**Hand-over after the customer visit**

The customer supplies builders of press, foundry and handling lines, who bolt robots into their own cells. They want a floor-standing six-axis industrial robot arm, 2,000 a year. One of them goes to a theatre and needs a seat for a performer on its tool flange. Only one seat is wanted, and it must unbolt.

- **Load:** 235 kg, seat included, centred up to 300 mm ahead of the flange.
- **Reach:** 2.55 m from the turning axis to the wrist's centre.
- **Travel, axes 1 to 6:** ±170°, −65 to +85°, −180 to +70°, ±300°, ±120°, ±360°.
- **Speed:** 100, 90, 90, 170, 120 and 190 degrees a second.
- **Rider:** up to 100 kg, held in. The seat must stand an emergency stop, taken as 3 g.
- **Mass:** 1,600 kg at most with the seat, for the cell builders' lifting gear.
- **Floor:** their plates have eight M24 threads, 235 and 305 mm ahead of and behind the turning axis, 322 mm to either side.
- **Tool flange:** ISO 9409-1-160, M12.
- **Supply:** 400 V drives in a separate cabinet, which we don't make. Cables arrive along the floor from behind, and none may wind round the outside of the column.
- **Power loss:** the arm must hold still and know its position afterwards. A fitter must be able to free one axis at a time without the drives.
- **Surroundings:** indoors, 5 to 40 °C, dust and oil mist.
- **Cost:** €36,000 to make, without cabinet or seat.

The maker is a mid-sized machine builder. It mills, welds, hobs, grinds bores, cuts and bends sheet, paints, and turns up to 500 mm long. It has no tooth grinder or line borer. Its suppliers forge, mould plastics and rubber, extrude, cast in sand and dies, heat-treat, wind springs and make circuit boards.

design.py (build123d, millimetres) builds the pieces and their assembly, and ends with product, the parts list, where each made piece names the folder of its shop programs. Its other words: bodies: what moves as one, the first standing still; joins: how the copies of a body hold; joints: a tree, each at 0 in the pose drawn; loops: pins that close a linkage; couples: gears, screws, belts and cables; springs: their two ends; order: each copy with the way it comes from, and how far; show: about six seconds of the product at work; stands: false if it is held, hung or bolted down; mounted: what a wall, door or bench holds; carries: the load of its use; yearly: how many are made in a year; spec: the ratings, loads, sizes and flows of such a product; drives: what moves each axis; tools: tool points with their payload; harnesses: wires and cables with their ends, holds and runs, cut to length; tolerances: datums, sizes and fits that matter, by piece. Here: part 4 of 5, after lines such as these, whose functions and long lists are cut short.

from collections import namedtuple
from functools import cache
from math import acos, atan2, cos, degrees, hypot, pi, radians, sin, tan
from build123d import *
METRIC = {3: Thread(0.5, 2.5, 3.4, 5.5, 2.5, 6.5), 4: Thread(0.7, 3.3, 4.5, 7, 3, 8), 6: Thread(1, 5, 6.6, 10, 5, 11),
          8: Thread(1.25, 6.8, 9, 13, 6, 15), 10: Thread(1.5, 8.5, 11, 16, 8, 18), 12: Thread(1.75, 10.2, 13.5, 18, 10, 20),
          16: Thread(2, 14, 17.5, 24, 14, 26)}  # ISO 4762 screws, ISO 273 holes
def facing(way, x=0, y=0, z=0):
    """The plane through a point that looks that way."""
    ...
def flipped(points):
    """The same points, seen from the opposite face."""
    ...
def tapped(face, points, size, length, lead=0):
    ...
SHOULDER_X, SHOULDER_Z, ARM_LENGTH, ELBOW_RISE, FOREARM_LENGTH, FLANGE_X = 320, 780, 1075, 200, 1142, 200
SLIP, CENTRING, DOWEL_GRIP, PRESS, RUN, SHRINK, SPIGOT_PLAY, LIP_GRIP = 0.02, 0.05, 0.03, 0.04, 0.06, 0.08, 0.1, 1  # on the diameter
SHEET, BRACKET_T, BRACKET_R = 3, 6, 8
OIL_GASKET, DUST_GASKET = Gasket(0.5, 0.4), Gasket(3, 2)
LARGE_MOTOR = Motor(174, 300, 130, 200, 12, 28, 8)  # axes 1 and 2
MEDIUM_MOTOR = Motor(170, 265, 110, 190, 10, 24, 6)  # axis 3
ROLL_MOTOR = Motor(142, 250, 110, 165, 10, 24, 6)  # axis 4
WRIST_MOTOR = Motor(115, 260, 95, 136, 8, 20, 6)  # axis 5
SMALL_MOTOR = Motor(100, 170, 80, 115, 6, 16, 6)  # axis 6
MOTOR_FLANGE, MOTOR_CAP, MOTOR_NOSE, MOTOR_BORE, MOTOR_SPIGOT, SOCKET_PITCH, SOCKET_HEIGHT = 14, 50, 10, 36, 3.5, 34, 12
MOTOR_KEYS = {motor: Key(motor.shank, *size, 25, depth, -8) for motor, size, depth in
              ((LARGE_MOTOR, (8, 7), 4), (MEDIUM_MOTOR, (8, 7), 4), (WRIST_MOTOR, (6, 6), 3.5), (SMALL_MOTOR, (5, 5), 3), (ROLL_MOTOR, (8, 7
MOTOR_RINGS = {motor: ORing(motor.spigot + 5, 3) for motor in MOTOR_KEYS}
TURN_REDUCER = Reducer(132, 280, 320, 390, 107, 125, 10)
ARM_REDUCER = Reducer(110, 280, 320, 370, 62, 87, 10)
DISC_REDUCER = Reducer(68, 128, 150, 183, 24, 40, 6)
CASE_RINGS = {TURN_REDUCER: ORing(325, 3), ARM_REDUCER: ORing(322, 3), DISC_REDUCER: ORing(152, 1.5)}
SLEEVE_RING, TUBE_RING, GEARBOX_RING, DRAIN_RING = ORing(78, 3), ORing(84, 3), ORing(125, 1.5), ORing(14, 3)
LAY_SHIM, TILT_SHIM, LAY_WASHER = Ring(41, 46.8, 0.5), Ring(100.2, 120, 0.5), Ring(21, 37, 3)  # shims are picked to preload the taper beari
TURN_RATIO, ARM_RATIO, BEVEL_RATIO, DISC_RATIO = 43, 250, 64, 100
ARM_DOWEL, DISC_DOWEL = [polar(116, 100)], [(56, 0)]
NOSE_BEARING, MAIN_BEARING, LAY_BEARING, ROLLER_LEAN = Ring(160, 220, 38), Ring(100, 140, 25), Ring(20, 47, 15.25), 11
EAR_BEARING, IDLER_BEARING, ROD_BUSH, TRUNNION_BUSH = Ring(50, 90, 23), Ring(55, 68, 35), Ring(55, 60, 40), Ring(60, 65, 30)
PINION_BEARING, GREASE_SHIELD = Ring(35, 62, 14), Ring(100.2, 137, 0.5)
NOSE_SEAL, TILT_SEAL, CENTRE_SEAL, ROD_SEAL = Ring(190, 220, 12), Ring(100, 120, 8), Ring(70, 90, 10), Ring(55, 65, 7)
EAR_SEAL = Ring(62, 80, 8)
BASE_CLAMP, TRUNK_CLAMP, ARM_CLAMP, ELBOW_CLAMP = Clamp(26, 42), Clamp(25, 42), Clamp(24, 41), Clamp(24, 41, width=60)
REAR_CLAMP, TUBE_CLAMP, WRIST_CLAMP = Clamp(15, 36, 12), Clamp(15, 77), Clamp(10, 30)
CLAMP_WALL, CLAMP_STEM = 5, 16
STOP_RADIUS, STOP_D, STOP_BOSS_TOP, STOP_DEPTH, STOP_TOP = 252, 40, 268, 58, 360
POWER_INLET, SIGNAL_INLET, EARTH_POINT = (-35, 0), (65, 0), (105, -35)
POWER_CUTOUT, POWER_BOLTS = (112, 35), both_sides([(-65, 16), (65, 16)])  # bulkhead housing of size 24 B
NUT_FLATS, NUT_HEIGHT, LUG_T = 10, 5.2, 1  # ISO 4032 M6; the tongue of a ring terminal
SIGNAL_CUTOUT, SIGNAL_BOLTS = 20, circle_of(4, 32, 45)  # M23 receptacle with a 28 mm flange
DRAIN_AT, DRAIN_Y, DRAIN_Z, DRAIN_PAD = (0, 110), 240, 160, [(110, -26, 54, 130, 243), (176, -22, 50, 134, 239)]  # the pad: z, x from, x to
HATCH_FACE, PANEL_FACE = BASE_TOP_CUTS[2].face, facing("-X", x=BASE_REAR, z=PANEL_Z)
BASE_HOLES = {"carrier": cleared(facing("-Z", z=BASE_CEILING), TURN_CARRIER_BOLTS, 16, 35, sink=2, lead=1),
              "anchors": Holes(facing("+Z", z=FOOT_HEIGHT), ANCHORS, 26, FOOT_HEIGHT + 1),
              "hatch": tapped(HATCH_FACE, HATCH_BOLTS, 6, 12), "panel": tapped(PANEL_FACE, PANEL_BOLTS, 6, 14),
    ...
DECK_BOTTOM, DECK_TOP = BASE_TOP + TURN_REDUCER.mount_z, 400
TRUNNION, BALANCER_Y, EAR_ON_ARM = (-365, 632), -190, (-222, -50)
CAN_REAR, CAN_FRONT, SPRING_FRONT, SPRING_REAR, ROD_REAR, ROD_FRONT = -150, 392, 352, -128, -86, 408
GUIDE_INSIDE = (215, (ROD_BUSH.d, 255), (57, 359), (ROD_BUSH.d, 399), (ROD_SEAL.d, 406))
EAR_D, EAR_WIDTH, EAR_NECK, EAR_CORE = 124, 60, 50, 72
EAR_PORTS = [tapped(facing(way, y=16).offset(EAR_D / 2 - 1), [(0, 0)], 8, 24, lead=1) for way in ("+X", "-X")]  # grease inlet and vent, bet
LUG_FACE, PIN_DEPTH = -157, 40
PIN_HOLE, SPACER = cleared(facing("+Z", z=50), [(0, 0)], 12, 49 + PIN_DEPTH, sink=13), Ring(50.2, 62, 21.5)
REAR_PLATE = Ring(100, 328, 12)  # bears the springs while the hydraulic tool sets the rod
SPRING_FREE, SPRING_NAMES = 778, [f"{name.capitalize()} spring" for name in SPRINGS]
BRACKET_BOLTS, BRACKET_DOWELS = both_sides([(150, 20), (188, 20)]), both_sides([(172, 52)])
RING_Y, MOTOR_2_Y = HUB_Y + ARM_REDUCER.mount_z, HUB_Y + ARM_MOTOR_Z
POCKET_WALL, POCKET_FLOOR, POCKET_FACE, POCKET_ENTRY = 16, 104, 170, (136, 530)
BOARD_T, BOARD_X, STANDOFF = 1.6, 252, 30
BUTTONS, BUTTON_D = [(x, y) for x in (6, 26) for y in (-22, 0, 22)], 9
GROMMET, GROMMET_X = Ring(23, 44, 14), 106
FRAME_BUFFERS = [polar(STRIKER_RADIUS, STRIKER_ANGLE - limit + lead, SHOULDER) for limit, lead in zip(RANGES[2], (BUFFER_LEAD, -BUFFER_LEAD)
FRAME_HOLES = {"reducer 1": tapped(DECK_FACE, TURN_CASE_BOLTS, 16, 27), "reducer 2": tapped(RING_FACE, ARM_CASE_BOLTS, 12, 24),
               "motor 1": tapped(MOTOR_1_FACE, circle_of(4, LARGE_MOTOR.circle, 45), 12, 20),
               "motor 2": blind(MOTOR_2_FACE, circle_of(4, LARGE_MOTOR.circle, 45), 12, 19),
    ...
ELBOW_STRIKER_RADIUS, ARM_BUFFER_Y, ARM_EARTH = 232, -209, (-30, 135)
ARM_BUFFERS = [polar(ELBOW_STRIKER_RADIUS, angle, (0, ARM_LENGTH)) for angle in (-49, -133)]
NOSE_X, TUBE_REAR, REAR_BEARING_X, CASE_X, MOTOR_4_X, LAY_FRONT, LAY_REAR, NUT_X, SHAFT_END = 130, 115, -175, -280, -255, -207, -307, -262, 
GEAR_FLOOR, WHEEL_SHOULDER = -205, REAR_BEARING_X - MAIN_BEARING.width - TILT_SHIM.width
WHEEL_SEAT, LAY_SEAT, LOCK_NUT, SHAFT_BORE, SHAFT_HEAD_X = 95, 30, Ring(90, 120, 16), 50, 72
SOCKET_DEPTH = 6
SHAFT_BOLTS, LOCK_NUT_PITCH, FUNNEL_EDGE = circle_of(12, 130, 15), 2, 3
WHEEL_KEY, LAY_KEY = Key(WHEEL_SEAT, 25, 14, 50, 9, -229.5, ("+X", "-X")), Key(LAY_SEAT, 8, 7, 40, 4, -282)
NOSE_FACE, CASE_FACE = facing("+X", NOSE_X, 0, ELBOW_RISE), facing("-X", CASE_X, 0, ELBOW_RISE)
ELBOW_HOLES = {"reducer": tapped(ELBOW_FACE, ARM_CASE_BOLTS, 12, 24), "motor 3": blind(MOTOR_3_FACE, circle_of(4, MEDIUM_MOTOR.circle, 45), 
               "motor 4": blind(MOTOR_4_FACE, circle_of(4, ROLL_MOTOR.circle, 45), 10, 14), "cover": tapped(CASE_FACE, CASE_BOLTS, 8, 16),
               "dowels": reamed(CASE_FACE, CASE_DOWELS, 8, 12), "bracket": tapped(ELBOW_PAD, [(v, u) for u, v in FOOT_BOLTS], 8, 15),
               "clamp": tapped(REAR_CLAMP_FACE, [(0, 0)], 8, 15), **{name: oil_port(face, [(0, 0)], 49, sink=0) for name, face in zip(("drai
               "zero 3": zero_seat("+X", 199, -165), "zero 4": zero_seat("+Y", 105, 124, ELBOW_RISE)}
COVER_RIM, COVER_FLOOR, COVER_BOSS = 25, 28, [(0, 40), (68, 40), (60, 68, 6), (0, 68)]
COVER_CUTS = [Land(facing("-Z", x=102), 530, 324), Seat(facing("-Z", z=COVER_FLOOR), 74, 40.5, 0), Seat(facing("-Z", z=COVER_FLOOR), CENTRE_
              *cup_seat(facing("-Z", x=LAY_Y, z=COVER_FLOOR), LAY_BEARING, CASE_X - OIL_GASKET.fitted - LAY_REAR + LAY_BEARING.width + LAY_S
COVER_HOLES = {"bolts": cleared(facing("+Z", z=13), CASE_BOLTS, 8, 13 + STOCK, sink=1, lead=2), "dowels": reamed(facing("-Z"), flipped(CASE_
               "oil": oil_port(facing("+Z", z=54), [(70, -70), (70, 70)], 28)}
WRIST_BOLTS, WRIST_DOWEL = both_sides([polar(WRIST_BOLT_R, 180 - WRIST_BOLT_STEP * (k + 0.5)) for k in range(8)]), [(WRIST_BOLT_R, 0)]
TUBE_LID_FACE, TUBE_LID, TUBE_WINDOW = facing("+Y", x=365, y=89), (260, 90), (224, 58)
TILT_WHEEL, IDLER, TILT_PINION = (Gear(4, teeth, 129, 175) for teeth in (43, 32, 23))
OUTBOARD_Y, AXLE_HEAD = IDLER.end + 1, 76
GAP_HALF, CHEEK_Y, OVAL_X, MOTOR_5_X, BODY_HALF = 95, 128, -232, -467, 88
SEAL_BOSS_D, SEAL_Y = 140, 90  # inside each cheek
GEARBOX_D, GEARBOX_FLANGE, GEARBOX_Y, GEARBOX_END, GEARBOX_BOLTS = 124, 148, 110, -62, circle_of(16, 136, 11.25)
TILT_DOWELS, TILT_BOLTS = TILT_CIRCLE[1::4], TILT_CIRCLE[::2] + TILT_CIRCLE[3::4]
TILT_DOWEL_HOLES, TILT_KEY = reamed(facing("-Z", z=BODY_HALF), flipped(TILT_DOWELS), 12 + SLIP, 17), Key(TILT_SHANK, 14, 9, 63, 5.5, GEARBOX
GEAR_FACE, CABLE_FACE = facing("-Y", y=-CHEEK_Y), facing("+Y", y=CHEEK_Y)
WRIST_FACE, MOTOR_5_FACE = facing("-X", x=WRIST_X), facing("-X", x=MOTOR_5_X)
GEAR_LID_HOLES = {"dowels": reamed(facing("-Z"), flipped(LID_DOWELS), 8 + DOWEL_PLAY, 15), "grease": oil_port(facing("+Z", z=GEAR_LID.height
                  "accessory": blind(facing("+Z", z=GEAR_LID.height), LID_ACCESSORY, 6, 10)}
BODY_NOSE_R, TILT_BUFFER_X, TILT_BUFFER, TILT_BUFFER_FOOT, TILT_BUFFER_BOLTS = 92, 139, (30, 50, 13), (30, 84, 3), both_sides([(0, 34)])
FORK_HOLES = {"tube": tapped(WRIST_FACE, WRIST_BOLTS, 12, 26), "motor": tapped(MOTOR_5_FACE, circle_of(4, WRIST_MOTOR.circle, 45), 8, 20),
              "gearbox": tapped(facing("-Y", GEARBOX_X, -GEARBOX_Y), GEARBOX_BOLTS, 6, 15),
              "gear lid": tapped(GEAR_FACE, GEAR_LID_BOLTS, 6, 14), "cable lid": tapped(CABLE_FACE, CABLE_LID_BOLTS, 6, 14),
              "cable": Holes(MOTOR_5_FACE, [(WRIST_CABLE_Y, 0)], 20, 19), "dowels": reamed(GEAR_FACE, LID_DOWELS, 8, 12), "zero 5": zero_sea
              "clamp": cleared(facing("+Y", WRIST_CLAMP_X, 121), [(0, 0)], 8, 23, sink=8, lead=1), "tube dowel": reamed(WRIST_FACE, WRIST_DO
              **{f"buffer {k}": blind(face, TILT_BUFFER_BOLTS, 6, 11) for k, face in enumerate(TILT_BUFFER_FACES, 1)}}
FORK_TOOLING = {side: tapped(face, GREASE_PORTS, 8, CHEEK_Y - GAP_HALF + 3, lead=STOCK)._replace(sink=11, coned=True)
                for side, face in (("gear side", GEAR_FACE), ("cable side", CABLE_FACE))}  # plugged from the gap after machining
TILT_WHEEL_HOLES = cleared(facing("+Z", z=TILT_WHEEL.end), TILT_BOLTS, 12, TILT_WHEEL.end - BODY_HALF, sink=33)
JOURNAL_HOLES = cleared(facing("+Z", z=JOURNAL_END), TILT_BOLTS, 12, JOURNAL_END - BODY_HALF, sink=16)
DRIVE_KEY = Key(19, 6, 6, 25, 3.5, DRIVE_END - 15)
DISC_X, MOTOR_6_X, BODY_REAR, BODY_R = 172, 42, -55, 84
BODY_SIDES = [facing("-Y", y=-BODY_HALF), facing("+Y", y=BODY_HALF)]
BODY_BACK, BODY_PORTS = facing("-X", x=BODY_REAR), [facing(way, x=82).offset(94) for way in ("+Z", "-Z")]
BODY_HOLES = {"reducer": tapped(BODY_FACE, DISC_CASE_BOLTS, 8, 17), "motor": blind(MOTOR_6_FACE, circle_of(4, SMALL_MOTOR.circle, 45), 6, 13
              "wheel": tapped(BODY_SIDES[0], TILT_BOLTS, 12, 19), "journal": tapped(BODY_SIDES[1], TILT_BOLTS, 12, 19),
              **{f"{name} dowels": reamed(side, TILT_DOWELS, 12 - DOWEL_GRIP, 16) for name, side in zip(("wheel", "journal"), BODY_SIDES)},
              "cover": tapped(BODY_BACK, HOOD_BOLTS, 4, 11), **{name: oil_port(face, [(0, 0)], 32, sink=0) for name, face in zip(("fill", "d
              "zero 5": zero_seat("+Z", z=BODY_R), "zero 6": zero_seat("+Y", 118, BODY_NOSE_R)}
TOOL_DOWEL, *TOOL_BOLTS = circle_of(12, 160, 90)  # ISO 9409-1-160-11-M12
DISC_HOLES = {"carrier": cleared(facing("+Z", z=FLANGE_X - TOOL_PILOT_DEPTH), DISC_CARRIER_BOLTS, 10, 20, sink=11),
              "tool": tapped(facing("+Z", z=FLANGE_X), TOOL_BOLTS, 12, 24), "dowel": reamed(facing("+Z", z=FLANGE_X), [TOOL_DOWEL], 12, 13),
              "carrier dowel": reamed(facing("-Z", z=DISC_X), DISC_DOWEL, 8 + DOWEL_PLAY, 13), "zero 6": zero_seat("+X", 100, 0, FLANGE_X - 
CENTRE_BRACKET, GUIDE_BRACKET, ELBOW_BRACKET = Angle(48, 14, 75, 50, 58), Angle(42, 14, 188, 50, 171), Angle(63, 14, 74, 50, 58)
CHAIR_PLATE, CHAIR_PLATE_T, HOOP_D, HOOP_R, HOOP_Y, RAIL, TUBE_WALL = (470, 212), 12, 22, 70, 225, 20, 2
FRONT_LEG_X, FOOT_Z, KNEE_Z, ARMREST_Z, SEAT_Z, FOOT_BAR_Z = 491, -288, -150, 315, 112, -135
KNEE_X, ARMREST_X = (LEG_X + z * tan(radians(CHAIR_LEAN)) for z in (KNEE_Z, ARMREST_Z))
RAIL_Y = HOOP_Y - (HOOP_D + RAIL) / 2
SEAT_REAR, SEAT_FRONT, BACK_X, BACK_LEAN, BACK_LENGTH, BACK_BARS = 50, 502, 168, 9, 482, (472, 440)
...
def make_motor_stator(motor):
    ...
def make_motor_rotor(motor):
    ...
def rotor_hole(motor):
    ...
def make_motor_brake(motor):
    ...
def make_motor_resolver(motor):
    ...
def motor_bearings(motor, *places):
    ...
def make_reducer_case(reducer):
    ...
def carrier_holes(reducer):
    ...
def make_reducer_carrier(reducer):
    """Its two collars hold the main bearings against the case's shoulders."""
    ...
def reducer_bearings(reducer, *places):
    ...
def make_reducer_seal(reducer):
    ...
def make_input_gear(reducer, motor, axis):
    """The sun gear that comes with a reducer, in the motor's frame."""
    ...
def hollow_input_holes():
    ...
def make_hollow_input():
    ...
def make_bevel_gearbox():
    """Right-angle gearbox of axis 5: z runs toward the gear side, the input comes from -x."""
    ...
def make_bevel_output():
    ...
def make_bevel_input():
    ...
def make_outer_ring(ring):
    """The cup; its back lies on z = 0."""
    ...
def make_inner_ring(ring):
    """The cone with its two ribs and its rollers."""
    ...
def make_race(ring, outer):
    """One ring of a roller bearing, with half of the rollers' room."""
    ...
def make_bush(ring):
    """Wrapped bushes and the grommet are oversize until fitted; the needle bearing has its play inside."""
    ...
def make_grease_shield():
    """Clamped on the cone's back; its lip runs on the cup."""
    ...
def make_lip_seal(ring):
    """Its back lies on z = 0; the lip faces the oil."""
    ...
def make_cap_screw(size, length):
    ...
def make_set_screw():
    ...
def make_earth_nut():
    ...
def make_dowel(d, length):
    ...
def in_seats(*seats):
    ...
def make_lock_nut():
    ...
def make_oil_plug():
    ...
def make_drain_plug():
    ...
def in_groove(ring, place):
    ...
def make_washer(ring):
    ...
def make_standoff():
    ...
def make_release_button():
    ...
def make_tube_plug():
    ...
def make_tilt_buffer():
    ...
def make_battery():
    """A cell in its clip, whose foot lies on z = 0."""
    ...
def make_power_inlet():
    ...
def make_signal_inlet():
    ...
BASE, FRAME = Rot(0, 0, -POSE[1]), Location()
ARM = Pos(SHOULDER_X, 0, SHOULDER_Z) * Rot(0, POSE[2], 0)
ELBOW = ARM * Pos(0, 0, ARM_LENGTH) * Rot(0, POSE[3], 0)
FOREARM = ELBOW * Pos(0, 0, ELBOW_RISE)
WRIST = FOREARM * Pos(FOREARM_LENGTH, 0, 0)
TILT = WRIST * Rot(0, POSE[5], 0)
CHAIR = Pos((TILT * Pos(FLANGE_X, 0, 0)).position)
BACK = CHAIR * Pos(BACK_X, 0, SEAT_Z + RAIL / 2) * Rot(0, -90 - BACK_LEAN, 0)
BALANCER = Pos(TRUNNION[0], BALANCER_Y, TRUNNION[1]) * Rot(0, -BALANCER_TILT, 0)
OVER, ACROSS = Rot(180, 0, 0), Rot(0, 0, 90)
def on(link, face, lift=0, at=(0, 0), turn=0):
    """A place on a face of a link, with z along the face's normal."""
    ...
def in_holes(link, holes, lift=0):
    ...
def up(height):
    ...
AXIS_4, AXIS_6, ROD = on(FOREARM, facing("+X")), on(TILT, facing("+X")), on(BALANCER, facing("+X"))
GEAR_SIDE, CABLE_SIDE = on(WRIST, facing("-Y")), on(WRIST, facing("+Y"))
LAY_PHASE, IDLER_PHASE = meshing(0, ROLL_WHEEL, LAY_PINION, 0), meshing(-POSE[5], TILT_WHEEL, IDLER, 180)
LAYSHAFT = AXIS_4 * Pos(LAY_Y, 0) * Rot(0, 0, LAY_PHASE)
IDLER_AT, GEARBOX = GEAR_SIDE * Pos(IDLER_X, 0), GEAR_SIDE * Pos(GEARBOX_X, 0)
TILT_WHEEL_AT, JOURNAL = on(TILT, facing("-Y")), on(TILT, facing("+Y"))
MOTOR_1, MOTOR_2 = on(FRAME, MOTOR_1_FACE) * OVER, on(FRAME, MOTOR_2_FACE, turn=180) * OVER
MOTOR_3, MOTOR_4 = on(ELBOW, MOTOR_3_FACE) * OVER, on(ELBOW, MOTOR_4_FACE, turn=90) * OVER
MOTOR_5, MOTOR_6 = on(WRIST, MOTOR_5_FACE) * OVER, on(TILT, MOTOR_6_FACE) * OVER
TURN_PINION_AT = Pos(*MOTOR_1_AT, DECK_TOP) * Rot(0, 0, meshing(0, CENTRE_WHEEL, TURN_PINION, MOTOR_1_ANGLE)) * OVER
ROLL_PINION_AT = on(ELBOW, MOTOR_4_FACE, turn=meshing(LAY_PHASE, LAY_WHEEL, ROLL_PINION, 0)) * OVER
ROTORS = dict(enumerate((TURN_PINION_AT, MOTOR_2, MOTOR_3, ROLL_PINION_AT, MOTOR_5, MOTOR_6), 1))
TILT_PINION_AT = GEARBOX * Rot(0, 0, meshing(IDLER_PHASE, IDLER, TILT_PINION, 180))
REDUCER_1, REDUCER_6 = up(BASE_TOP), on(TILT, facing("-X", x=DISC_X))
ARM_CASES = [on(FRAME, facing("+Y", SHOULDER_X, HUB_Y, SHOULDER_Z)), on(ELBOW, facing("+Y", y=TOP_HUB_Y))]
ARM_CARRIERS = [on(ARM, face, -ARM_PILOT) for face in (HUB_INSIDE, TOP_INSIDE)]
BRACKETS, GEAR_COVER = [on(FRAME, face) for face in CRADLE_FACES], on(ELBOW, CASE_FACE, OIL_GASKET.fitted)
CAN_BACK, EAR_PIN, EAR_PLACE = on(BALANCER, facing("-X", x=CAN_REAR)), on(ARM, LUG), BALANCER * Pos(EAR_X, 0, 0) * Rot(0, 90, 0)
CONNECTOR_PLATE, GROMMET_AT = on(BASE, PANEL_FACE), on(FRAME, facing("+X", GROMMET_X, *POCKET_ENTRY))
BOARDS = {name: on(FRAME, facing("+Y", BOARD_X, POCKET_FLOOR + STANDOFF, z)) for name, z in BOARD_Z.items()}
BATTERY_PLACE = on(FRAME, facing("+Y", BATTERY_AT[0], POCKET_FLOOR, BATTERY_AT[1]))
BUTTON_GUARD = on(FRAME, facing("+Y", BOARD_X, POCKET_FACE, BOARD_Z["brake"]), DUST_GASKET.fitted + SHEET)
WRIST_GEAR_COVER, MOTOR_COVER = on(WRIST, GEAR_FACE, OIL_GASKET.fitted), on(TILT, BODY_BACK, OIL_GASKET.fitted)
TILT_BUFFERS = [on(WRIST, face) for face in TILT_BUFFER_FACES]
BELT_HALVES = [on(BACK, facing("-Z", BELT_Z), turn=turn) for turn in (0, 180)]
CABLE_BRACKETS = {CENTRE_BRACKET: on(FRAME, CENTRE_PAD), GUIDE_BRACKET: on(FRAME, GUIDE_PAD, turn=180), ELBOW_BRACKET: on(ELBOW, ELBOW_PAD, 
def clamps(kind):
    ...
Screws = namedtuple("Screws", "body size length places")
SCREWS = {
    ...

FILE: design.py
    "Wrist gear cover screw": Screws("forearm", 6, 35, in_holes(WRIST, FORK_HOLES["gear lid"], 25 + OIL_GASKET.fitted)),
    "Wrist cable cover screw": Screws("forearm", 6, 35, in_holes(WRIST, FORK_HOLES["cable lid"], 25 + OIL_GASKET.fitted)),
    "Cover blanking screw": Screws("forearm", 6, 8, in_holes(WRIST_GEAR_COVER, GEAR_LID_HOLES["accessory"])),
    **{f"Tilt buffer {n} screw": Screws("forearm", 6, 12, in_holes(WRIST, FORK_HOLES[f"buffer {n}"], TILT_BUFFER_FOOT[2])) for n in (1, 2)},

    "Tilt wheel screw": Screws("tilting body", 12, 70, in_holes(TILT_WHEEL_AT, TILT_WHEEL_HOLES, -TILT_WHEEL_HOLES.sink)),
    "Journal screw": Screws("tilting body", 12, 45, in_holes(JOURNAL, JOURNAL_HOLES, -JOURNAL_HOLES.sink)),
    "Motor 6 screw": Screws("tilting body", 6, 25, in_holes(TILT, BODY_HOLES["motor"], MOTOR_FLANGE)),
    "Motor cover screw": Screws("tilting body", 4, 16, in_holes(MOTOR_COVER, hood_holes())),
    "Belt screw": Screws("disc", 8, 25, [half * Pos(0, BELT_BOLT_Y, RAIL / 2 + PAN_T + ANCHOR_T) for half in BELT_HALVES]),
    "Reducer 6 screw": Screws("tilting body", 8, 30, in_holes(TILT, BODY_HOLES["reducer"], DISC_REDUCER.mount_z - DISC_REDUCER.head_z)),
    "Disc screw": Screws("disc", 10, 25, in_holes(AXIS_6, DISC_HOLES["carrier"], -DISC_HOLES["carrier"].sink)),
    "Tool screw": Screws("disc", 12, 30, in_holes(AXIS_6, DISC_HOLES["tool"], CHAIR_PLATE_T))}
OIL_PLUGS = [*in_holes(FRAME, FRAME_HOLES["oil 1"], -1), *in_holes(FRAME, FRAME_HOLES["oil 2"], -1),
             *in_holes(GEAR_COVER, COVER_HOLES["oil"], -1), *in_holes(FRAME, FRAME_HOLES["drain 2"], -1)]
# Ports whose bosses stay as cast take taper plugs, which seal in the thread
TAPER_PLUGS = [place for link, holes in ((ELBOW, ELBOW_HOLES), (TILT, BODY_HOLES)) for port in ("drain", "fill") for place in in_holes(link, holes[port], -1)]
GREASE_PLUGS = [*[place * OVER for holes in FORK_TOOLING.values() for place in in_holes(WRIST, holes, GAP_HALF - CHEEK_Y)],
                *[on(EAR_PLACE, holes.face, -0.5) for holes in EAR_PORTS]]
BUFFERS = [*[on(FRAME, facing("-Y", x, RING_Y, z)) for x, z in FRAME_BUFFERS], *[on(ARM, facing("+Y", x, ARM_BUFFER_Y, z)) for x, z in ARM_BUFFERS]]
MAIN_BEARINGS = [AXIS_4 * up(REAR_BEARING_X) * OVER, *[side * up(CHEEK_Y - MAIN_BEARING.width) for side in (GEAR_SIDE, CABLE_SIDE)]]
LAY_BEARINGS = [LAYSHAFT * up(LAY_FRONT + LAY_BEARING.width) * OVER, LAYSHAFT * up(LAY_REAR - LAY_BEARING.width)]
SIDES = (-1, 1)


def screws(name):
    return [place * make_cap_screw(*SCREWS[name][1:3]) for place in SCREWS[name].places]


def across(link, x, z, name):
    """The place of a rail that runs across the chair."""
    return link * Pos(x, -RAILS[name][0] / 2, z) * ACROSS


FOOT_BAR = across(CHAIR, FRONT_LEG_X - (HOOP_D + RAIL) / 2, FOOT_BAR_Z, "Foot bar")
RAIL_ENDS = [(CHAIR, "-X", SEAT_REAR, SEAT_Z), (CHAIR, "+X", SEAT_FRONT, SEAT_Z), (CHAIR, "+X", SEAT_FRONT, 0), (BACK, "+X", BACK_LENGTH, 0)]
TUBE_PLUGS = [*[on(link, facing(way, x, side * RAIL_Y, z)) for link, way, x, z in RAIL_ENDS for side in SIDES],
              on(FOOT_BAR, facing("-X")), on(FOOT_BAR, facing("+X", RAILS["Foot bar"][0]))]


if __name__ == "__main__":
    assembly = Compound(children=[
        BASE * make_base(),  # Base-1
        on(BASE, HATCH_FACE) * make_base_lid(),  # Base lid-1
        CONNECTOR_PLATE * make_connector_plate(),  # Connector plate-1
        CONNECTOR_PLATE * Pos(*POWER_INLET, SHEET) * make_power_inlet(),  # Power inlet-1
        CONNECTOR_PLATE * Pos(*SIGNAL_INLET, SHEET) * make_signal_inlet(),  # Signal inlet-1
        *[CONNECTOR_PLATE * Pos(EARTH_POINT) * OVER * up(z) * make_earth_nut() for z in (0, NUT_HEIGHT + LUG_T)],  # Earth nut
        on(BASE, BASE_HOLES["drain"].face, -1) * make_drain_plug(),  # Drain plug-1
        in_groove(DRAIN_RING, BASE * REDUCER_1 * Pos(DRAIN_AT) * OVER),  # Drain O-ring-1
        BASE * make_cable_sleeve(),  # Cable sleeve-1
        BASE * Pos(STOP_RADIUS, 0) * make_stop_pin(),  # Stop pin-1
        on(BASE, BASE_HOLES["stop"].face, -1 - RUN / 2) * make_set_screw(),  # Set screw-1
        *[place * make_set_screw() for place in GREASE_PLUGS],  # Grease plug
        make_frame(),  # Frame-1
        REDUCER_1 * make_reducer_case(TURN_REDUCER),  # Turn reducer case-1
        BASE * REDUCER_1 * make_reducer_carrier(TURN_REDUCER),  # Turn reducer carrier-1
        REDUCER_1 * make_hollow_input(),  # Turn reducer input-1
        *reducer_bearings(TURN_REDUCER, REDUCER_1),  # Turn reducer bearing
        REDUCER_1 * make_reducer_seal(TURN_REDUCER),  # Turn reducer seal-1
        make_centre_wheel(),  # Centre wheel-1
        TURN_PINION_AT * make_turn_pinion(),  # Turn pinion-1
        up(DECK_TOP) * OVER * make_lip_seal(CENTRE_SEAL),  # Centre seal-1
        GEAR_COVER * up(COVER_FLOOR + COVER_CUTS[2].depth) * OVER * make_lip_seal(CENTRE_SEAL),  # Centre seal-2
        *[place * make_motor_housing(LARGE_MOTOR) for place in (MOTOR_1, MOTOR_2)],  # Large motor housing
        *[place * make_motor_stator(LARGE_MOTOR) for place in (MOTOR_1, MOTOR_2)],  # Large motor stator
        *[place * make_motor_rotor(LARGE_MOTOR) for place in (ROTORS[1], ROTORS[2])],  # Large motor rotor
        *[place * make_motor_brake(LARGE_MOTOR) for place in (MOTOR_1, MOTOR_2)],  # Large motor brake
        *[place * make_motor_resolver(LARGE_MOTOR) for place in (MOTOR_1, MOTOR_2)],  # Large motor resolver
        *motor_bearings(LARGE_MOTOR, MOTOR_1, MOTOR_2),  # Large motor bearing
        MOTOR_3 * make_motor_housing(MEDIUM_MOTOR),  # Medium motor housing-1
        MOTOR_3 * make_motor_stator(MEDIUM_MOTOR),  # Medium motor stator-1
        ROTORS[3] * make_motor_rotor(MEDIUM_MOTOR),  # Medium motor rotor-1
        MOTOR_3 * make_motor_brake(MEDIUM_MOTOR),  # Medium motor brake-1
        MOTOR_3 * make_motor_resolver(MEDIUM_MOTOR),  # Medium motor resolver-1
        *motor_bearings(MEDIUM_MOTOR, MOTOR_3),  # Medium motor bearing
        MOTOR_4 * make_motor_housing(ROLL_MOTOR),  # Roll motor housing-1
        MOTOR_4 * make_motor_stator(ROLL_MOTOR),  # Roll motor stator-1
        ROTORS[4] * make_motor_rotor(ROLL_MOTOR),  # Roll motor rotor-1
        MOTOR_4 * make_motor_brake(ROLL_MOTOR),  # Roll motor brake-1
        MOTOR_4 * make_motor_resolver(ROLL_MOTOR),  # Roll motor resolver-1
        *motor_bearings(ROLL_MOTOR, MOTOR_4),  # Roll motor bearing
        MOTOR_5 * make_motor_housing(WRIST_MOTOR),  # Wrist motor housing-1
        MOTOR_5 * make_motor_stator(WRIST_MOTOR),  # Wrist motor stator-1
        MOTOR_5 * make_motor_rotor(WRIST_MOTOR),  # Wrist motor rotor-1
        MOTOR_5 * make_motor_brake(WRIST_MOTOR),  # Wrist motor brake-1
        MOTOR_5 * make_motor_resolver(WRIST_MOTOR),  # Wrist motor resolver-1
        *motor_bearings(WRIST_MOTOR, MOTOR_5),  # Wrist motor bearing
        MOTOR_6 * make_motor_housing(SMALL_MOTOR),  # Small motor housing-1
        MOTOR_6 * make_motor_stator(SMALL_MOTOR),  # Small motor stator-1
        MOTOR_6 * make_motor_rotor(SMALL_MOTOR),  # Small motor rotor-1
        MOTOR_6 * make_motor_brake(SMALL_MOTOR),  # Small motor brake-1
        MOTOR_6 * make_motor_resolver(SMALL_MOTOR),  # Small motor resolver-1
        *motor_bearings(SMALL_MOTOR, MOTOR_6),  # Small motor bearing
        *in_seats(*[(ROTORS[axis], MOTOR_KEYS[motor]) for axis, motor in enumerate((LARGE_MOTOR, LARGE_MOTOR, MEDIUM_MOTOR, ROLL_MOTOR), 1)]),  # Motor key
        *in_seats((MOTOR_5, MOTOR_KEYS[WRIST_MOTOR]), (MOTOR_5, DRIVE_KEY)),  # Drive key
        *in_seats((MOTOR_6, MOTOR_KEYS[SMALL_MOTOR])),  # Small key
        *[in_groove(MOTOR_RINGS[LARGE_MOTOR], place) for place in (MOTOR_1, MOTOR_2)],  # Large motor O-ring
        in_groove(MOTOR_RINGS[MEDIUM_MOTOR], MOTOR_3),  # Medium motor O-ring-1
        in_groove(MOTOR_RINGS[ROLL_MOTOR], MOTOR_4),  # Roll motor O-ring-1
        in_groove(MOTOR_RINGS[WRIST_MOTOR], MOTOR_5),  # Wrist motor O-ring-1
        in_groove(MOTOR_RINGS[SMALL_MOTOR], MOTOR_6),  # Small motor O-ring-1
        in_groove(CASE_RINGS[TURN_REDUCER], REDUCER_1 * up(TURN_REDUCER.mount_z)),  # Turn reducer O-ring-1
        *[in_groove(CASE_RINGS[ARM_REDUCER], place * up(ARM_REDUCER.mount_z)) for place in ARM_CASES],  # Arm reducer O-ring
        in_groove(CASE_RINGS[DISC_REDUCER], REDUCER_6 * up(DISC_REDUCER.mount_z)),  # Disc reducer O-ring-1
        in_groove(SLEEVE_RING, REDUCER_1 * OVER),  # Sleeve O-ring-1
        in_groove(TUBE_RING, AXIS_4 * up(TUBE_REAR + SOCKET_DEPTH)),  # Tube O-ring-1
        in_groove(GEARBOX_RING, GEARBOX * up(GEARBOX_Y) * OVER),  # Gearbox O-ring-1
        *[place * make_reducer_case(ARM_REDUCER) for place in ARM_CASES],  # Arm reducer case
        *[place * make_reducer_carrier(ARM_REDUCER) for place in ARM_CARRIERS],  # Arm reducer carrier
        *reducer_bearings(ARM_REDUCER, *ARM_CASES),  # Arm reducer bearing
        *[place * make_reducer_seal(ARM_REDUCER) for place in ARM_CASES],  # Arm reducer seal
        MOTOR_2 * make_input_gear(ARM_REDUCER, LARGE_MOTOR, 2),  # Shoulder input gear-1
        MOTOR_3 * make_input_gear(ARM_REDUCER, MEDIUM_MOTOR, 3),  # Elbow input gear-1
        *[place * make_stop_post() for place in BUFFERS],  # Stop post
        *[place * make_buffer() for place in BUFFERS],  # Buffer
        *[place * make_oil_plug() for place in OIL_PLUGS],  # Oil plug
        *[place * make_drain_plug() for place in TAPER_PLUGS],  # Taper plug
        BOARDS["measuring"] * make_measuring_board(),  # Measuring board-1
        BOARDS["brake"] * make_brake_board(),  # Brake board-1
        *[BOARDS["brake"] * Pos(*point, BOARD_T) * make_release_button() for point in BUTTONS],  # Release button
        *[place * make_standoff() for place in in_holes(FRAME, FRAME_HOLES["boards"])],  # Standoff
        BATTERY_PLACE * make_battery(),  # Battery-1
        GROMMET_AT * make_bush(GROMMET),  # Grommet-1
        on(FRAME, facing("+Y", y=POCKET_FACE)) * make_board_gasket(),  # Board gasket-1
        on(FRAME, facing("+Y", y=POCKET_FACE), DUST_GASKET.fitted) * make_board_lid(),  # Board lid-1
        BUTTON_GUARD * make_button_guard(),  # Button guard-1
        CABLE_BRACKETS[CENTRE_BRACKET] * make_centre_bracket(),  # Centre bracket-1
        CABLE_BRACKETS[GUIDE_BRACKET] * make_guide_bracket(),  # Guide bracket-1
        CABLE_BRACKETS[ELBOW_BRACKET] * make_elbow_bracket(),  # Elbow bracket-1
        *clamps(BASE_CLAMP),  # Base clamp
        *clamps(ELBOW_CLAMP),  # Elbow clamp
        *clamps(TRUNK_CLAMP),  # Trunk clamp
        *clamps(ARM_CLAMP),  # Arm clamp
        *clamps(REAR_CLAMP),  # Rear clamp
        *clamps(TUBE_CLAMP),  # Tube clamp
        *clamps(WRIST_CLAMP),  # Wrist clamp
        ARM * make_lower_arm(),  # Lower arm-1
        *[place * Pos(flipped(ARM_DOWEL)[0]) * up(-15) * make_dowel(12, 30) for place in ARM_CARRIERS],  # Arm dowel
        BALANCER * make_balancer_housing(),  # Balancer housing-1
        ROD * make_rod_guide(),  # Rod guide-1
        *[ROD * up(z) * make_bush(ROD_BUSH) for z in (GUIDE_INSIDE[0], GUIDE_INSIDE[2][1])],  # Rod bush
        ROD * up(GUIDE_INSIDE[-1][1]) * OVER * make_lip_seal(ROD_SEAL),  # Rod seal-1
        ROD * up(SPRING_REAR) * make_outer_spring(),  # Outer spring-1
        ROD * up(SPRING_REAR) * make_middle_spring(),  # Middle spring-1
        ROD * up(SPRING_REAR) * make_inner_spring(),  # Inner spring-1
        ROD * up(SPRING_REAR) * make_core_spring(),  # Core spring-1
        ROD * make_piston(),  # Piston-1
        ROD * make_pull_rod(),  # Pull rod-1
        EAR_PLACE * make_ear(),  # Ear-1
        EAR_PIN * up(SPACER.width) * make_race(EAR_BEARING, outer=True),  # Ear bearing outer ring-1
        EAR_PIN * up(SPACER.width) * make_race(EAR_BEARING, outer=False),  # Ear bearing inner ring-1
        EAR_PIN * up(4) * make_lip_seal(EAR_SEAL),  # Ear seal-1
        EAR_PIN * make_ear_pin(),  # Ear pin-1
        EAR_PIN * make_ear_spacer(),  # Ear spacer-1
        EAR_PIN * up(LUG_FACE - BALANCER_Y + EAR_WIDTH / 2) * make_ear_cap(),  # Ear cap-1
        CAN_BACK * make_rear_plate(),  # Rear plate-1
        CAN_BACK * up(REAR_PLATE.width) * make_rear_cap(),  # Rear cap-1
        *[place * make_trunnion_bracket() for place in BRACKETS],  # Trunnion bracket
        *[place * make_bush(TRUNNION_BUSH) for place in BRACKETS],  # Trunnion bush
        *[place * Pos(*point, -25) * make_dowel(16, 70) for place in BRACKETS for point in BRACKET_DOWELS],  # Bracket dowel
        ELBOW * make_elbow_housing(),  # Elbow housing-1
        on(ELBOW, CASE_FACE) * make_gear_cover_gasket(),  # Gear cover gasket-1
        GEAR_COVER * make_gear_cover(),  # Gear cover-1
        *[place * make_dowel(8, 24) for link, holes in ((ELBOW, ELBOW_HOLES), (WRIST, FORK_HOLES)) for place in in_holes(link, holes["dowels"], -11)],  # Cover dowel
        AXIS_4 * up(TUBE_REAR - NOSE_BEARING.width) * make_outer_ring(NOSE_BEARING),  # Nose bearing outer ring-1
        AXIS_4 * up(TUBE_REAR - NOSE_BEARING.width) * make_inner_ring(NOSE_BEARING),  # Nose bearing inner ring-1
        AXIS_4 * up(NOSE_X) * OVER * make_lip_seal(NOSE_SEAL),  # Nose seal-1
        *[place * make_outer_ring(MAIN_BEARING) for place in MAIN_BEARINGS],  # Main bearing outer ring
        *[place * make_inner_ring(MAIN_BEARING) for place in MAIN_BEARINGS],  # Main bearing inner ring
        *[place * make_outer_ring(LAY_BEARING) for place in LAY_BEARINGS],  # Lay bearing outer ring
        *[place * make_inner_ring(LAY_BEARING) for place in LAY_BEARINGS],  # Lay bearing inner ring
        AXIS_4 * make_tube_shaft(),  # Tube shaft-1
        AXIS_4 * make_roll_wheel(),  # Roll wheel-1
        AXIS_4 * up(WHEEL_SHOULDER) * make_washer(TILT_SHIM),  # Roll shim-1
        *in_seats((AXIS_4, WHEEL_KEY)),  # Wheel key
        AXIS_4 * up(NUT_X) * OVER * make_lock_nut(),  # Lock nut-1
        AXIS_4 * make_cable_funnel(),  # Cable funnel-1
        LAYSHAFT * make_layshaft(),  # Layshaft-1
        LAYSHAFT * make_lay_wheel(),  # Lay wheel-1
        *in_seats((LAYSHAFT, LAY_KEY)),  # Lay key
        LAYSHAFT * up(LAY_REAR) * make_washer(LAY_WASHER),  # Lay washer-1
        LAY_BEARINGS[1] * OVER * make_washer(LAY_SHIM),  # Lay shim-1
        ROLL_PINION_AT * make_roll_pinion(),  # Roll pinion-1
        FOREARM * make_forearm_tube(),  # Forearm tube-1
        on(FOREARM, TUBE_LID_FACE) * make_tube_lid_gasket(),  # Tube lid gasket-1
        on(FOREARM, TUBE_LID_FACE, DUST_GASKET.fitted) * make_tube_lid(),  # Tube lid-1
        WRIST * make_wrist_fork(),  # Wrist fork-1
        on(WRIST, WRIST_FACE, -12, WRIST_DOWEL[0]) * make_dowel(8, 24),  # Wrist dowel-1
        *[place * make_tilt_buffer() for place in TILT_BUFFERS],  # Tilt buffer
        on(WRIST, GEAR_FACE) * make_wrist_gasket(),  # Wrist gasket-1
        WRIST_GEAR_COVER * make_wrist_gear_cover(),  # Wrist gear cover-1
        *[place * make_oil_plug() for place in in_holes(WRIST_GEAR_COVER, GEAR_LID_HOLES["grease"], -GEAR_LID_HOLES["grease"].sink)],  # Wrist plug
        on(WRIST, CABLE_FACE) * make_cable_cover_gasket(),  # Cable cover gasket-1
        on(WRIST, CABLE_FACE, OIL_GASKET.fitted) * make_wrist_cable_cover(),  # Wrist cable cover-1
        MOTOR_5 * make_drive_shaft(),  # Drive shaft-1
        MOTOR_5 * make_bevel_input(),  # Bevel input-1
        GEARBOX * make_bevel_gearbox(),  # Bevel gearbox-1
        TILT_PINION_AT * make_bevel_output(),  # Bevel output-1
        TILT_PINION_AT * make_tilt_pinion(),  # Tilt pinion-1
        GEARBOX * up(OUTBOARD_Y) * make_race(PINION_BEARING, outer=True),  # Pinion bearing outer ring-1
        GEARBOX * up(OUTBOARD_Y) * make_race(PINION_BEARING, outer=False),  # Pinion bearing inner ring-1
        *in_seats((TILT_PINION_AT, TILT_KEY)),  # Tilt key
        *[on(TILT, side, -15, point) * make_dowel(12, 30) for side in BODY_SIDES for point in TILT_DOWELS],  # Tilt dowel
        JOURNAL * up(CHEEK_Y) * make_grease_shield(),  # Grease shield-1
        JOURNAL * up(CHEEK_Y + GREASE_SHIELD.width) * make_washer(TILT_SHIM),  # Tilt shim-1
        IDLER_AT * Rot(0, 0, IDLER_PHASE) * make_idler(),  # Idler-1
        IDLER_AT * up((IDLER.start + IDLER.end - IDLER_BEARING.width) / 2) * make_bush(IDLER_BEARING),  # Idler bearing-1
        IDLER_AT * make_idler_axle(),  # Idler axle-1
        TILT_WHEEL_AT * make_tilt_wheel(),  # Tilt wheel-1
        JOURNAL * make_journal(),  # Journal-1
        JOURNAL * make_journal_liner(),  # Journal liner-1
        *[side * up(SEAL_Y) * make_lip_seal(TILT_SEAL) for side in (GEAR_SIDE, CABLE_SIDE)],  # Tilt seal
        TILT * make_tilting_body(),  # Tilting body-1
        on(TILT, BODY_BACK) * make_motor_cover_gasket(),  # Motor cover gasket-1
        MOTOR_COVER * make_motor_cover(),  # Motor cover-1
        REDUCER_6 * make_reducer_case(DISC_REDUCER),  # Disc reducer case-1
        REDUCER_6 * make_reducer_carrier(DISC_REDUCER),  # Disc reducer carrier-1
        *reducer_bearings(DISC_REDUCER, REDUCER_6),  # Disc reducer bearing
        REDUCER_6 * make_reducer_seal(DISC_REDUCER),  # Disc reducer seal-1
        MOTOR_6 * make_input_gear(DISC_REDUCER, SMALL_MOTOR, 6),  # Disc input gear-1
        AXIS_6 * make_turning_disc(),  # Turning disc-1
        AXIS_6 * Pos(*DISC_DOWEL[0], DISC_X - 12) * make_dowel(8, 24),  # Disc dowel-1
        AXIS_6 * Pos(*TOOL_DOWEL, FLANGE_X - 12) * make_dowel(12, 20),  # Tool dowel-1

        AXIS_6 * up(FLANGE_X) * make_chair_plate(),  # Chair plate-1
        *[CHAIR * Pos(0, side * HOOP_Y, 0) * make_hoop() for side in SIDES],  # Hoop
        *[CHAIR * Pos(SEAT_REAR, side * RAIL_Y, SEAT_Z) * make_seat_rail() for side in SIDES],  # Seat rail
        *[CHAIR * Pos(STRETCHER_REAR, side * RAIL_Y, 0) * make_side_stretcher() for side in SIDES],  # Side stretcher
        *[BACK * Pos(0, side * RAIL_Y, 0) * make_back_post() for side in SIDES],  # Back post
        *[across(CHAIR, x, SEAT_Z, "Cross rail") * make_cross_rail() for x in (SEAT_FRONT - SEAT_PAN[0] + RAIL / 2, SEAT_FRONT - RAIL / 2)],  # Cross rail
        *[across(BACK, x, 0, "Cross rail") * make_cross_rail() for x in BACK_BARS],  # Cross rail
        FOOT_BAR * make_foot_bar(),  # Foot bar-1
        *[on(CHAIR, facing("-Y", y=side * RAIL_Y), -GUSSET_T / 2) * make_gusset() for side in SIDES],  # Gusset
        across(BACK, BELT_Z, 0, "Belt rail") * make_belt_rail(),  # Belt rail-1
        *[half * make_belt_anchor() for half in BELT_HALVES],  # Belt anchor
        *[half * make_belt_strap() for half in BELT_HALVES],  # Belt strap
        BELT_HALVES[0] * make_belt_buckle(),  # Belt buckle-1
        *[place * make_tube_plug() for place in TUBE_PLUGS],  # Tube plug
        CHAIR * Pos(SEAT_PAN_X, 0, SEAT_Z + RAIL / 2) * make_seat_pan(),  # Seat pan-1
        CHAIR * Pos(SEAT_PAN_X, 0, SEAT_Z + RAIL / 2 + PAN_T) * make_seat_cushion(),  # Seat cushion-1
        on(BACK, facing("-Z", BACK_PAN_Z), RAIL / 2) * make_back_pan(),  # Back pan-1
        on(BACK, facing("-Z", BACK_PAN_Z), RAIL / 2 + PAN_T) * make_back_cushion(),  # Back cushion-1
        *[CHAIR * Pos(x, side * HOOP_Y, FOOT_Z) * make_foot_guard() for side in SIDES for x in (KNEE_X, FRONT_LEG_X)],  # Foot guard
        *[on(CHAIR, facing("-X", FRONT_LEG_X - HOOP_R, side * HOOP_Y, ARMREST_Z), 5) * make_arm_grip() for side in SIDES],  # Arm grip
        *[CHAIR * Pos(FRONT_LEG_X, side * HOOP_Y, LEG_GRIP_Z) * make_leg_grip() for side in SIDES],  # Leg grip
        on(CHAIR, facing("-Y", SEAT_FRONT - RAIL / 2, KNEE_PAD_Y + KNEE_PAD[1] / 2, SEAT_Z)) * make_knee_pad(),  # Knee pad-1
        *screws("Base screw"),  # Base screw
        *screws("Base lid screw"),  # Base lid screw
        *screws("Connector plate screw"),  # Connector plate screw
        *screws("Inlet screw"),  # Inlet screw
        *screws("Signal inlet screw"),  # Signal inlet screw
        *screws("Earth screw"),  # Earth screw
        *screws("Base clamp screw"),  # Base clamp screw
        *screws("Deck screw"),  # Deck screw
        *screws("Centre wheel screw"),  # Centre wheel screw
        *screws("Motor 1 screw"),  # Motor 1 screw
        *screws("Motor 2 screw"),  # Motor 2 screw
        *screws("Reducer 2 screw"),  # Reducer 2 screw
        *screws("Outer bracket screw"),  # Outer bracket screw
        *screws("Inner bracket screw"),  # Inner bracket screw
        *screws("Button guard screw"),  # Button guard screw
        *screws("Arm earth screw"),  # Arm earth screw
        *screws("Accessory screw"),  # Accessory screw
        *screws("Motor cover screw"),  # Motor cover screw
        *screws("Belt screw"),  # Belt screw
        *screws("Funnel screw"),  # Funnel screw
        *screws("Board screw"),  # Board screw
        *screws("Battery screw"),  # Battery screw
        *screws("Board lid screw"),  # Board lid screw
        *screws("Centre bracket screw"),  # Centre bracket screw
        *screws("Guide bracket screw"),  # Guide bracket screw
        *screws("Centre clamp screw"),  # Centre clamp screw
        *screws("Guide clamp screw"),  # Guide clamp screw
        *screws("Shoulder screw"),  # Shoulder screw
        *screws("Elbow screw"),  # Elbow screw
        *screws("Ear pin screw"),  # Ear pin screw
        *screws("Arm clamp screw"),  # Arm clamp screw
        *screws("Rod guide screw"),  # Rod guide screw
        *screws("Rear plate screw"),  # Rear plate screw
        *screws("Rear cap screw"),  # Rear cap screw
        *screws("Piston screw"),  # Piston screw
        *screws("Reducer 3 screw"),  # Reducer 3 screw
        *screws("Motor 3 screw"),  # Motor 3 screw
        *screws("Motor 4 screw"),  # Motor 4 screw
        *screws("Gear cover screw"),  # Gear cover screw
        *screws("Elbow bracket screw"),  # Elbow bracket screw
        *screws("Elbow clamp screw"),  # Elbow clamp screw
        *screws("Tube shaft screw"),  # Tube shaft screw
        *screws("Tube lid screw"),  # Tube lid screw
        *screws("Tube clamp screw"),  # Tube clamp screw
        *screws("Wrist screw"),  # Wrist screw
        *screws("Motor 5 screw"),  # Motor 5 screw
        *screws("Gearbox screw"),  # Gearbox screw
        *screws("Wrist clamp screw"),  # Wrist clamp screw
        *screws("Wrist gear cover screw"),  # Wrist gear cover screw
        *screws("Wrist cable cover screw"),  # Wrist cable cover screw
        *screws("Cover blanking screw"),  # Cover blanking screw
        *screws("Tilt buffer 1 screw"),  # Tilt buffer 1 screw
        *screws("Tilt buffer 2 screw"),  # Tilt buffer 2 screw
        *screws("Tilt wheel screw"),  # Tilt wheel screw
        *screws("Journal screw"),  # Journal screw
        *screws("Motor 6 screw"),  # Motor 6 screw
        *screws("Reducer 6 screw"),  # Reducer 6 screw
        *screws("Disc screw"),  # Disc screw
        *screws("Tool screw"),  # Tool screw
        *screws("Pinion 1 screw"),  # Pinion 1 screw
        *screws("Pinion 2 screw"),  # Pinion 2 screw
        *screws("Pinion 3 screw"),  # Pinion 3 screw
        *screws("Pinion 4 screw"),  # Pinion 4 screw
        *screws("Pinion 6 screw"),  # Pinion 6 screw
    ])


# ================================================================== parts list
def copies(name, *numbers):
    """Names of copies: those numbered, or all of a set of screws."""
    return [f"{name}-{n}" for n in numbers or range(1, len(SCREWS[name].places) + 1)]


def first(*names):
    return [f"{name}-1" for name in names]


def made(material, finish, *names):
    return {name: {"folder": name.lower().replace(" ", "_"), "material": material, "finish": finish} for name in names}


def bought(sold_as, grams, finish="steel", material="steel", **more):
    return {"bought": sold_as, "grams": grams, "finish": finish, "material": material, **more}


def thread(male, d, pitch, start, end):
    return {"male": male, "d": d, "pitch": pitch, "from": list(start), "to": list(end)}


def threads_of(holes):
    return [thread(False, holes.screw, holes.pitch, holes.face.from_local_coords(p), holes.face.from_local_coords((*p, -holes.thread))) for p in holes.points]


def servo(name, motor, sold_as, kg):
    shares = {"housing": (260, ORANGE, "aluminium"), "stator": (360, "copper", "steel and copper"), "rotor": (220, "steel", "steel"),
              "brake": (125, "blackened steel", "steel"), "resolver": (15, "brass", "steel and copper"), "bearing": (10, "steel", "bearing steel")}
    parts = {f"{name} motor {part}": bought(sold_as, kg * share, finish, material) for part, (share, finish, material) in shares.items()}
    parts[f"{name} motor rotor"]["threads"] = threads_of(rotor_hole(motor))
    return parts


def cycloidal(name, reducer, sold_as, kg):
    return {f"{name} reducer case": bought(sold_as, 330 * kg, ORANGE), f"{name} reducer bearing": bought(sold_as, 20 * kg),
            f"{name} reducer carrier": bought(sold_as, 620 * kg, threads=threads_of(carrier_holes(reducer))),
            f"{name} reducer seal": bought(sold_as, 2 * kg, "black rubber", "rubber FKM")}


def rolling(name, sold_as, grams):
    return {f"{name} bearing {ring} ring": bought(sold_as, grams * share, "ground steel", "bearing steel 100Cr6") for ring, share in (("outer", 0.4), ("inner", 0.6))}


def lip_seal(ring, grams):
    return bought(f"rotary shaft seal {ring.bore} x {ring.d} x {ring.width}, type A, FKM", grams, "black rubber", "rubber FKM")


def cable_clamp(clamp, finish="zinc steel"):
    stem = thread(bool(clamp.stud), 8, METRIC[8].pitch, (0, 0, 0), (0, 0, -clamp.stud or CLAMP_STEM))
    return bought(f"rubber-lined cable clamp {clamp.bore} mm, M8 stem {clamp.reach}", 2 * clamp.reach, finish, threads=[stem])


ORANGE = "#ff6a0a paint"
TURN_UNIT = f"hollow cycloidal reducer with main bearings, 390 x 132, {TURN_RATIO} to 1, 4500 N m, tilting moment 20 kN m, 40 in a stop"
ARM_UNIT = f"cycloidal reducer with main bearings, 370 x 110, {ARM_RATIO} to 1, 5500 N m"
DISC_UNIT = f"cycloidal reducer with main bearings, 183 x 68, {DISC_RATIO} to 1, 650 N m"
BEVEL_UNIT = f"right-angle bevel planetary gearbox, size {GEARBOX_D}, {BEVEL_RATIO} to 1, 780 N m, 1560 peak, 10 kN radial, under 3 arcmin"
BELT_UNIT = "two-point lap belt, 45 mm webbing, 15 kN, with adjusting buckle and angled anchors"
PIECES = {
    **made("ductile iron", ORANGE, "Base", "Frame", "Lower arm", "Elbow housing", "Forearm tube", "Wrist fork", "Tilting body", "Balancer housing", "Ear", "Trunnion bracket"),
    **made("aluminium A356", ORANGE, "Gear cover", "Wrist gear cover", "Wrist cable cover", "Motor cover"),
    **made("mild steel S235", ORANGE, "Base lid", "Board lid", "Tube lid", "Rear plate"),
    **made("structural steel S355", ORANGE, "Centre bracket", "Guide bracket", "Elbow bracket", "Button guard"),
    **made("mild steel S235", "zinc steel", "Connector plate"),
    **made("case-hardening steel 16MnCr5", "ground steel", "Turn pinion", "Centre wheel", "Roll pinion", "Lay wheel", "Layshaft", "Roll wheel",
           "Tilt pinion", "Idler", "Idler axle", "Tilt wheel"),
    **made("alloy steel 42CrMo4", "steel", "Tube shaft", "Drive shaft", "Journal", "Ear pin"),
    **made("alloy steel 42CrMo4", "blackened steel", "Turning disc"),
    **made("alloy steel 42CrMo4", "chrome", "Pull rod"),
    **made("steel C45", "steel", "Cable sleeve", "Piston", "Ear spacer"),
    **made("steel C45", ORANGE, "Rod guide"),
    **made("alloy steel 42CrMo4", ORANGE, "Stop pin", "Stop post"),
    **made("TPU", "black plastic", "Buffer"),
    **made("rubber NBR", "black rubber", "Gear cover gasket", "Wrist gasket", "Cable cover gasket", "Motor cover gasket"),  # aramid fibre bound with NBR
    **made("foam", "black rubber", "Board gasket", "Tube lid gasket"),
    **made("aluminium 6061-T6", ORANGE, "Ear cap", "Rear cap"),
    **made("acetal (POM)", "black plastic", "Cable funnel"),
    **made("spring steel", "blackened steel", *SPRING_NAMES),
    **made("FR4", "green", "Measuring board", "Brake board"),
    **made("stainless steel 304", "stainless steel", "Chair plate", "Hoop", "Seat rail", "Side stretcher", "Back post", "Cross rail", "Foot bar", "Seat pan", "Back pan",
           "Gusset", "Belt rail"),
    **made("foam", "#d8101c plastic", "Seat cushion", "Back cushion"),
    **made("foam", "#ff5a28 plastic", "Foot guard"),
    **made("foam", "#ffa010 plastic", "Knee pad"),
    **made("silicone", "white plastic", "Arm grip", "Leg grip"),
    **made("acetal (POM)", "white plastic", "Journal liner"),
    "Tilt buffer": bought("polyurethane stop buffer 50 x 30 x 10, 95 Shore A, bonded to a steel plate 84 x 30 x 3", 75, "black plastic", "TPU"),
    "Belt strap": bought(BELT_UNIT, 30, "#f04a28 plastic", "fabric"), "Belt buckle": bought(BELT_UNIT, 180, "#f04a28 plastic"), "Belt anchor": bought(BELT_UNIT, 100, "zinc steel"),
    **servo("Large", LARGE_MOTOR, "AC servo motor 400 V 5 kW S1, 12 kW S3, 32 N m, 65 peak, wound for 3800 rpm, with resolver and 24 V brake", 27),
    **servo("Medium", MEDIUM_MOTOR, "AC servo motor 400 V 4 kW S1, 10.5 kW S3, 26 N m, 52 peak, wound for 3800 rpm, with resolver and 24 V brake", 23),
    **servo("Roll", ROLL_MOTOR, "AC servo motor 400 V 4 kW, 26 N m, 52 peak, wound for 1700 rpm, with resolver and 24 V brake", 18),
    **servo("Wrist", WRIST_MOTOR, "AC servo motor 400 V 3 kW, 14 N m, 28 peak, wound for 2500 rpm, with resolver and 24 V brake", 12),
    **servo("Small", SMALL_MOTOR, "AC servo motor 400 V 2 kW S1, 2.7 kW S3, 8 N m, 18 peak, wound for 3300 rpm, with resolver and 24 V brake", 6),
    **cycloidal("Turn", TURN_REDUCER, TURN_UNIT, 82), **cycloidal("Arm", ARM_REDUCER, ARM_UNIT, 58), **cycloidal("Disc", DISC_REDUCER, DISC_UNIT, 9),
    "Turn reducer input": bought(TURN_UNIT, 2900, threads=threads_of(hollow_input_holes())),
    "Shoulder input gear": bought(ARM_UNIT, 530), "Elbow input gear": bought(ARM_UNIT, 450), "Disc input gear": bought(DISC_UNIT, 200),
    "Bevel gearbox": bought(BEVEL_UNIT, 8600, "blackened steel"), "Bevel input": bought(BEVEL_UNIT, 150), "Bevel output": bought(BEVEL_UNIT, 2600),
    **rolling("Nose", "taper roller bearing 32932, 160 x 220 x 38", 4200), **rolling("Main", "taper roller bearing 32920, 100 x 140 x 25", 1150),
    **rolling("Lay", "taper roller bearing 30204, 20 x 47 x 15.25", 125), **rolling("Ear", "spherical roller bearing 22210, 50 x 90 x 23", 600),
    **rolling("Pinion", "cylindrical roller bearing NU 1007, 35 x 62 x 14", 160),
    "Idler bearing": bought("needle bearing NK 55/35, 55 x 68 x 35", 250), "Grease shield": bought("sheet-metal sealing ring for 32920, outer lip", 30, "zinc steel"),
    "Rod bush": bought("PTFE-lined wrapped bush 55 x 60 x 40", 130, "bronze", "bronze"), "Trunnion bush": bought("PTFE-lined wrapped bush 60 x 65 x 30", 110, "bronze", "bronze"),
    "Centre seal": lip_seal(CENTRE_SEAL, 50), "Nose seal": lip_seal(NOSE_SEAL, 220), "Tilt seal": lip_seal(TILT_SEAL, 60), "Ear seal": lip_seal(EAR_SEAL, 30),
    "Rod seal": bought("rod seal 55 x 65 x 7", 10, "black rubber", "rubber NBR"),
    "Lock nut": bought("lock nut KMK 18 with locking insert, M90x2", 560, threads=[thread(False, LOCK_NUT.bore, LOCK_NUT_PITCH, (0, 0, 0), (0, 0, LOCK_NUT.width))]),
    **{name: bought(f"parallel key DIN 6885 A {key.width} x {key.height} x {key.length}, tempered 42CrMo4", key.width * key.height * key.length // 140)
       for name, key in (("Wheel key", WHEEL_KEY), ("Lay key", LAY_KEY), ("Tilt key", TILT_KEY), ("Drive key", DRIVE_KEY),
                         ("Motor key", MOTOR_KEYS[LARGE_MOTOR]), ("Small key", MOTOR_KEYS[SMALL_MOTOR]))},
    "Lay shim": bought("shim ring 41 x 47 x 0.5", 2), "Lay washer": {"bought": "ISO7089 M20"},
    **{name: bought("shim ring DIN 988 100 x 120 x 0.5", 14) for name in ("Tilt shim", "Roll shim")},
    **{f"{name} O-ring": {"bought": f"ORING {ring.bore}x{ring.cord}", "material": "rubber NBR"} for name, ring in (
        *zip(("Large motor", "Medium motor", "Wrist motor", "Small motor"), MOTOR_RINGS.values()), *zip(("Turn reducer", "Arm reducer", "Disc reducer"), CASE_RINGS.values()),
        ("Roll motor", MOTOR_RINGS[ROLL_MOTOR]), ("Sleeve", SLEEVE_RING), ("Tube", TUBE_RING), ("Gearbox", GEARBOX_RING), ("Drain", DRAIN_RING))},
    **{name: bought("screw plug DIN908 M16x1.5 with captive seal", 24, finish, threads=[thread(True, 16, 1.5, (0, 0, 0), (0, 0, -12))])
       for name, finish in (("Oil plug", "blackened steel"), ("Wrist plug", ORANGE))},
    **{name: bought("taper screw plug DIN906 M16x1.5", 11, "blackened steel", threads=[thread(True, 16, 1.5, (0, 0, 0), (0, 0, -10))])
       for name in ("Drain plug", "Taper plug")},
    "Base clamp": cable_clamp(BASE_CLAMP), "Elbow clamp": cable_clamp(ELBOW_CLAMP, ORANGE),
    "Trunk clamp": cable_clamp(TRUNK_CLAMP), "Arm clamp": cable_clamp(ARM_CLAMP, ORANGE), "Rear clamp": cable_clamp(REAR_CLAMP, ORANGE),
    "Tube clamp": cable_clamp(TUBE_CLAMP), "Wrist clamp": cable_clamp(WRIST_CLAMP),
    "Grommet": bought("split cable entry grommet, 23 mm bundle in a 44 mm hole", 20, "black rubber", "rubber EPDM"),
    "Tube plug": bought("ribbed plug for square tube 20 x 20 x 2", 3, "grey plastic", "HDPE"),
    "Standoff": bought("hexagon standoff M3 x 30, male and female", 6, "brass", "brass",
                       threads=[thread(True, 3, 0.5, (0, 0, 0), (0, 0, -6)), thread(False, 3, 0.5, (0, 0, STANDOFF), (0, 0, STANDOFF - 8))]),
    "Release button": bought("sealed push-button switch, 12 mm, with board pins, 28 V 5 A", 4, "black plastic", "plastic"),  # on a common 12 mm footprint
    "Battery": bought("lithium battery pack 3.6 V 3.6 Ah, protected, with clip and lead", 30, "blue plastic", "plastic"),
    "Power inlet": bought("heavy-duty modular panel connector 24 B, 16 poles 690 V 40 A and 16 poles 400 V 16 A", 340, "grey paint", "aluminium", threads=threads_of(tapped(facing("-Z"), POWER_BOLTS, 4, 6))),
    "Signal inlet": bought("M23 panel connector, 6 poles", 60, "nickel", "brass", threads=threads_of(tapped(facing("-Z"), SIGNAL_BOLTS, 3, 6))),
    "Set screw": {"bought": "ISO4026 M8x20"}, "Grease plug": {"bought": "ISO4026 M8x20"}, "Earth nut": {"bought": "ISO4032 M6"},
    "Arm dowel": {"bought": "ISO2338 12x30"}, "Bracket dowel": bought("hardened dowel pin 16 m6 x 70, steel, ISO 8734", 110, ORANGE),
    "Tilt dowel": bought("hardened dowel pin 12 m6 x 30, steel, ISO 8734", 26),
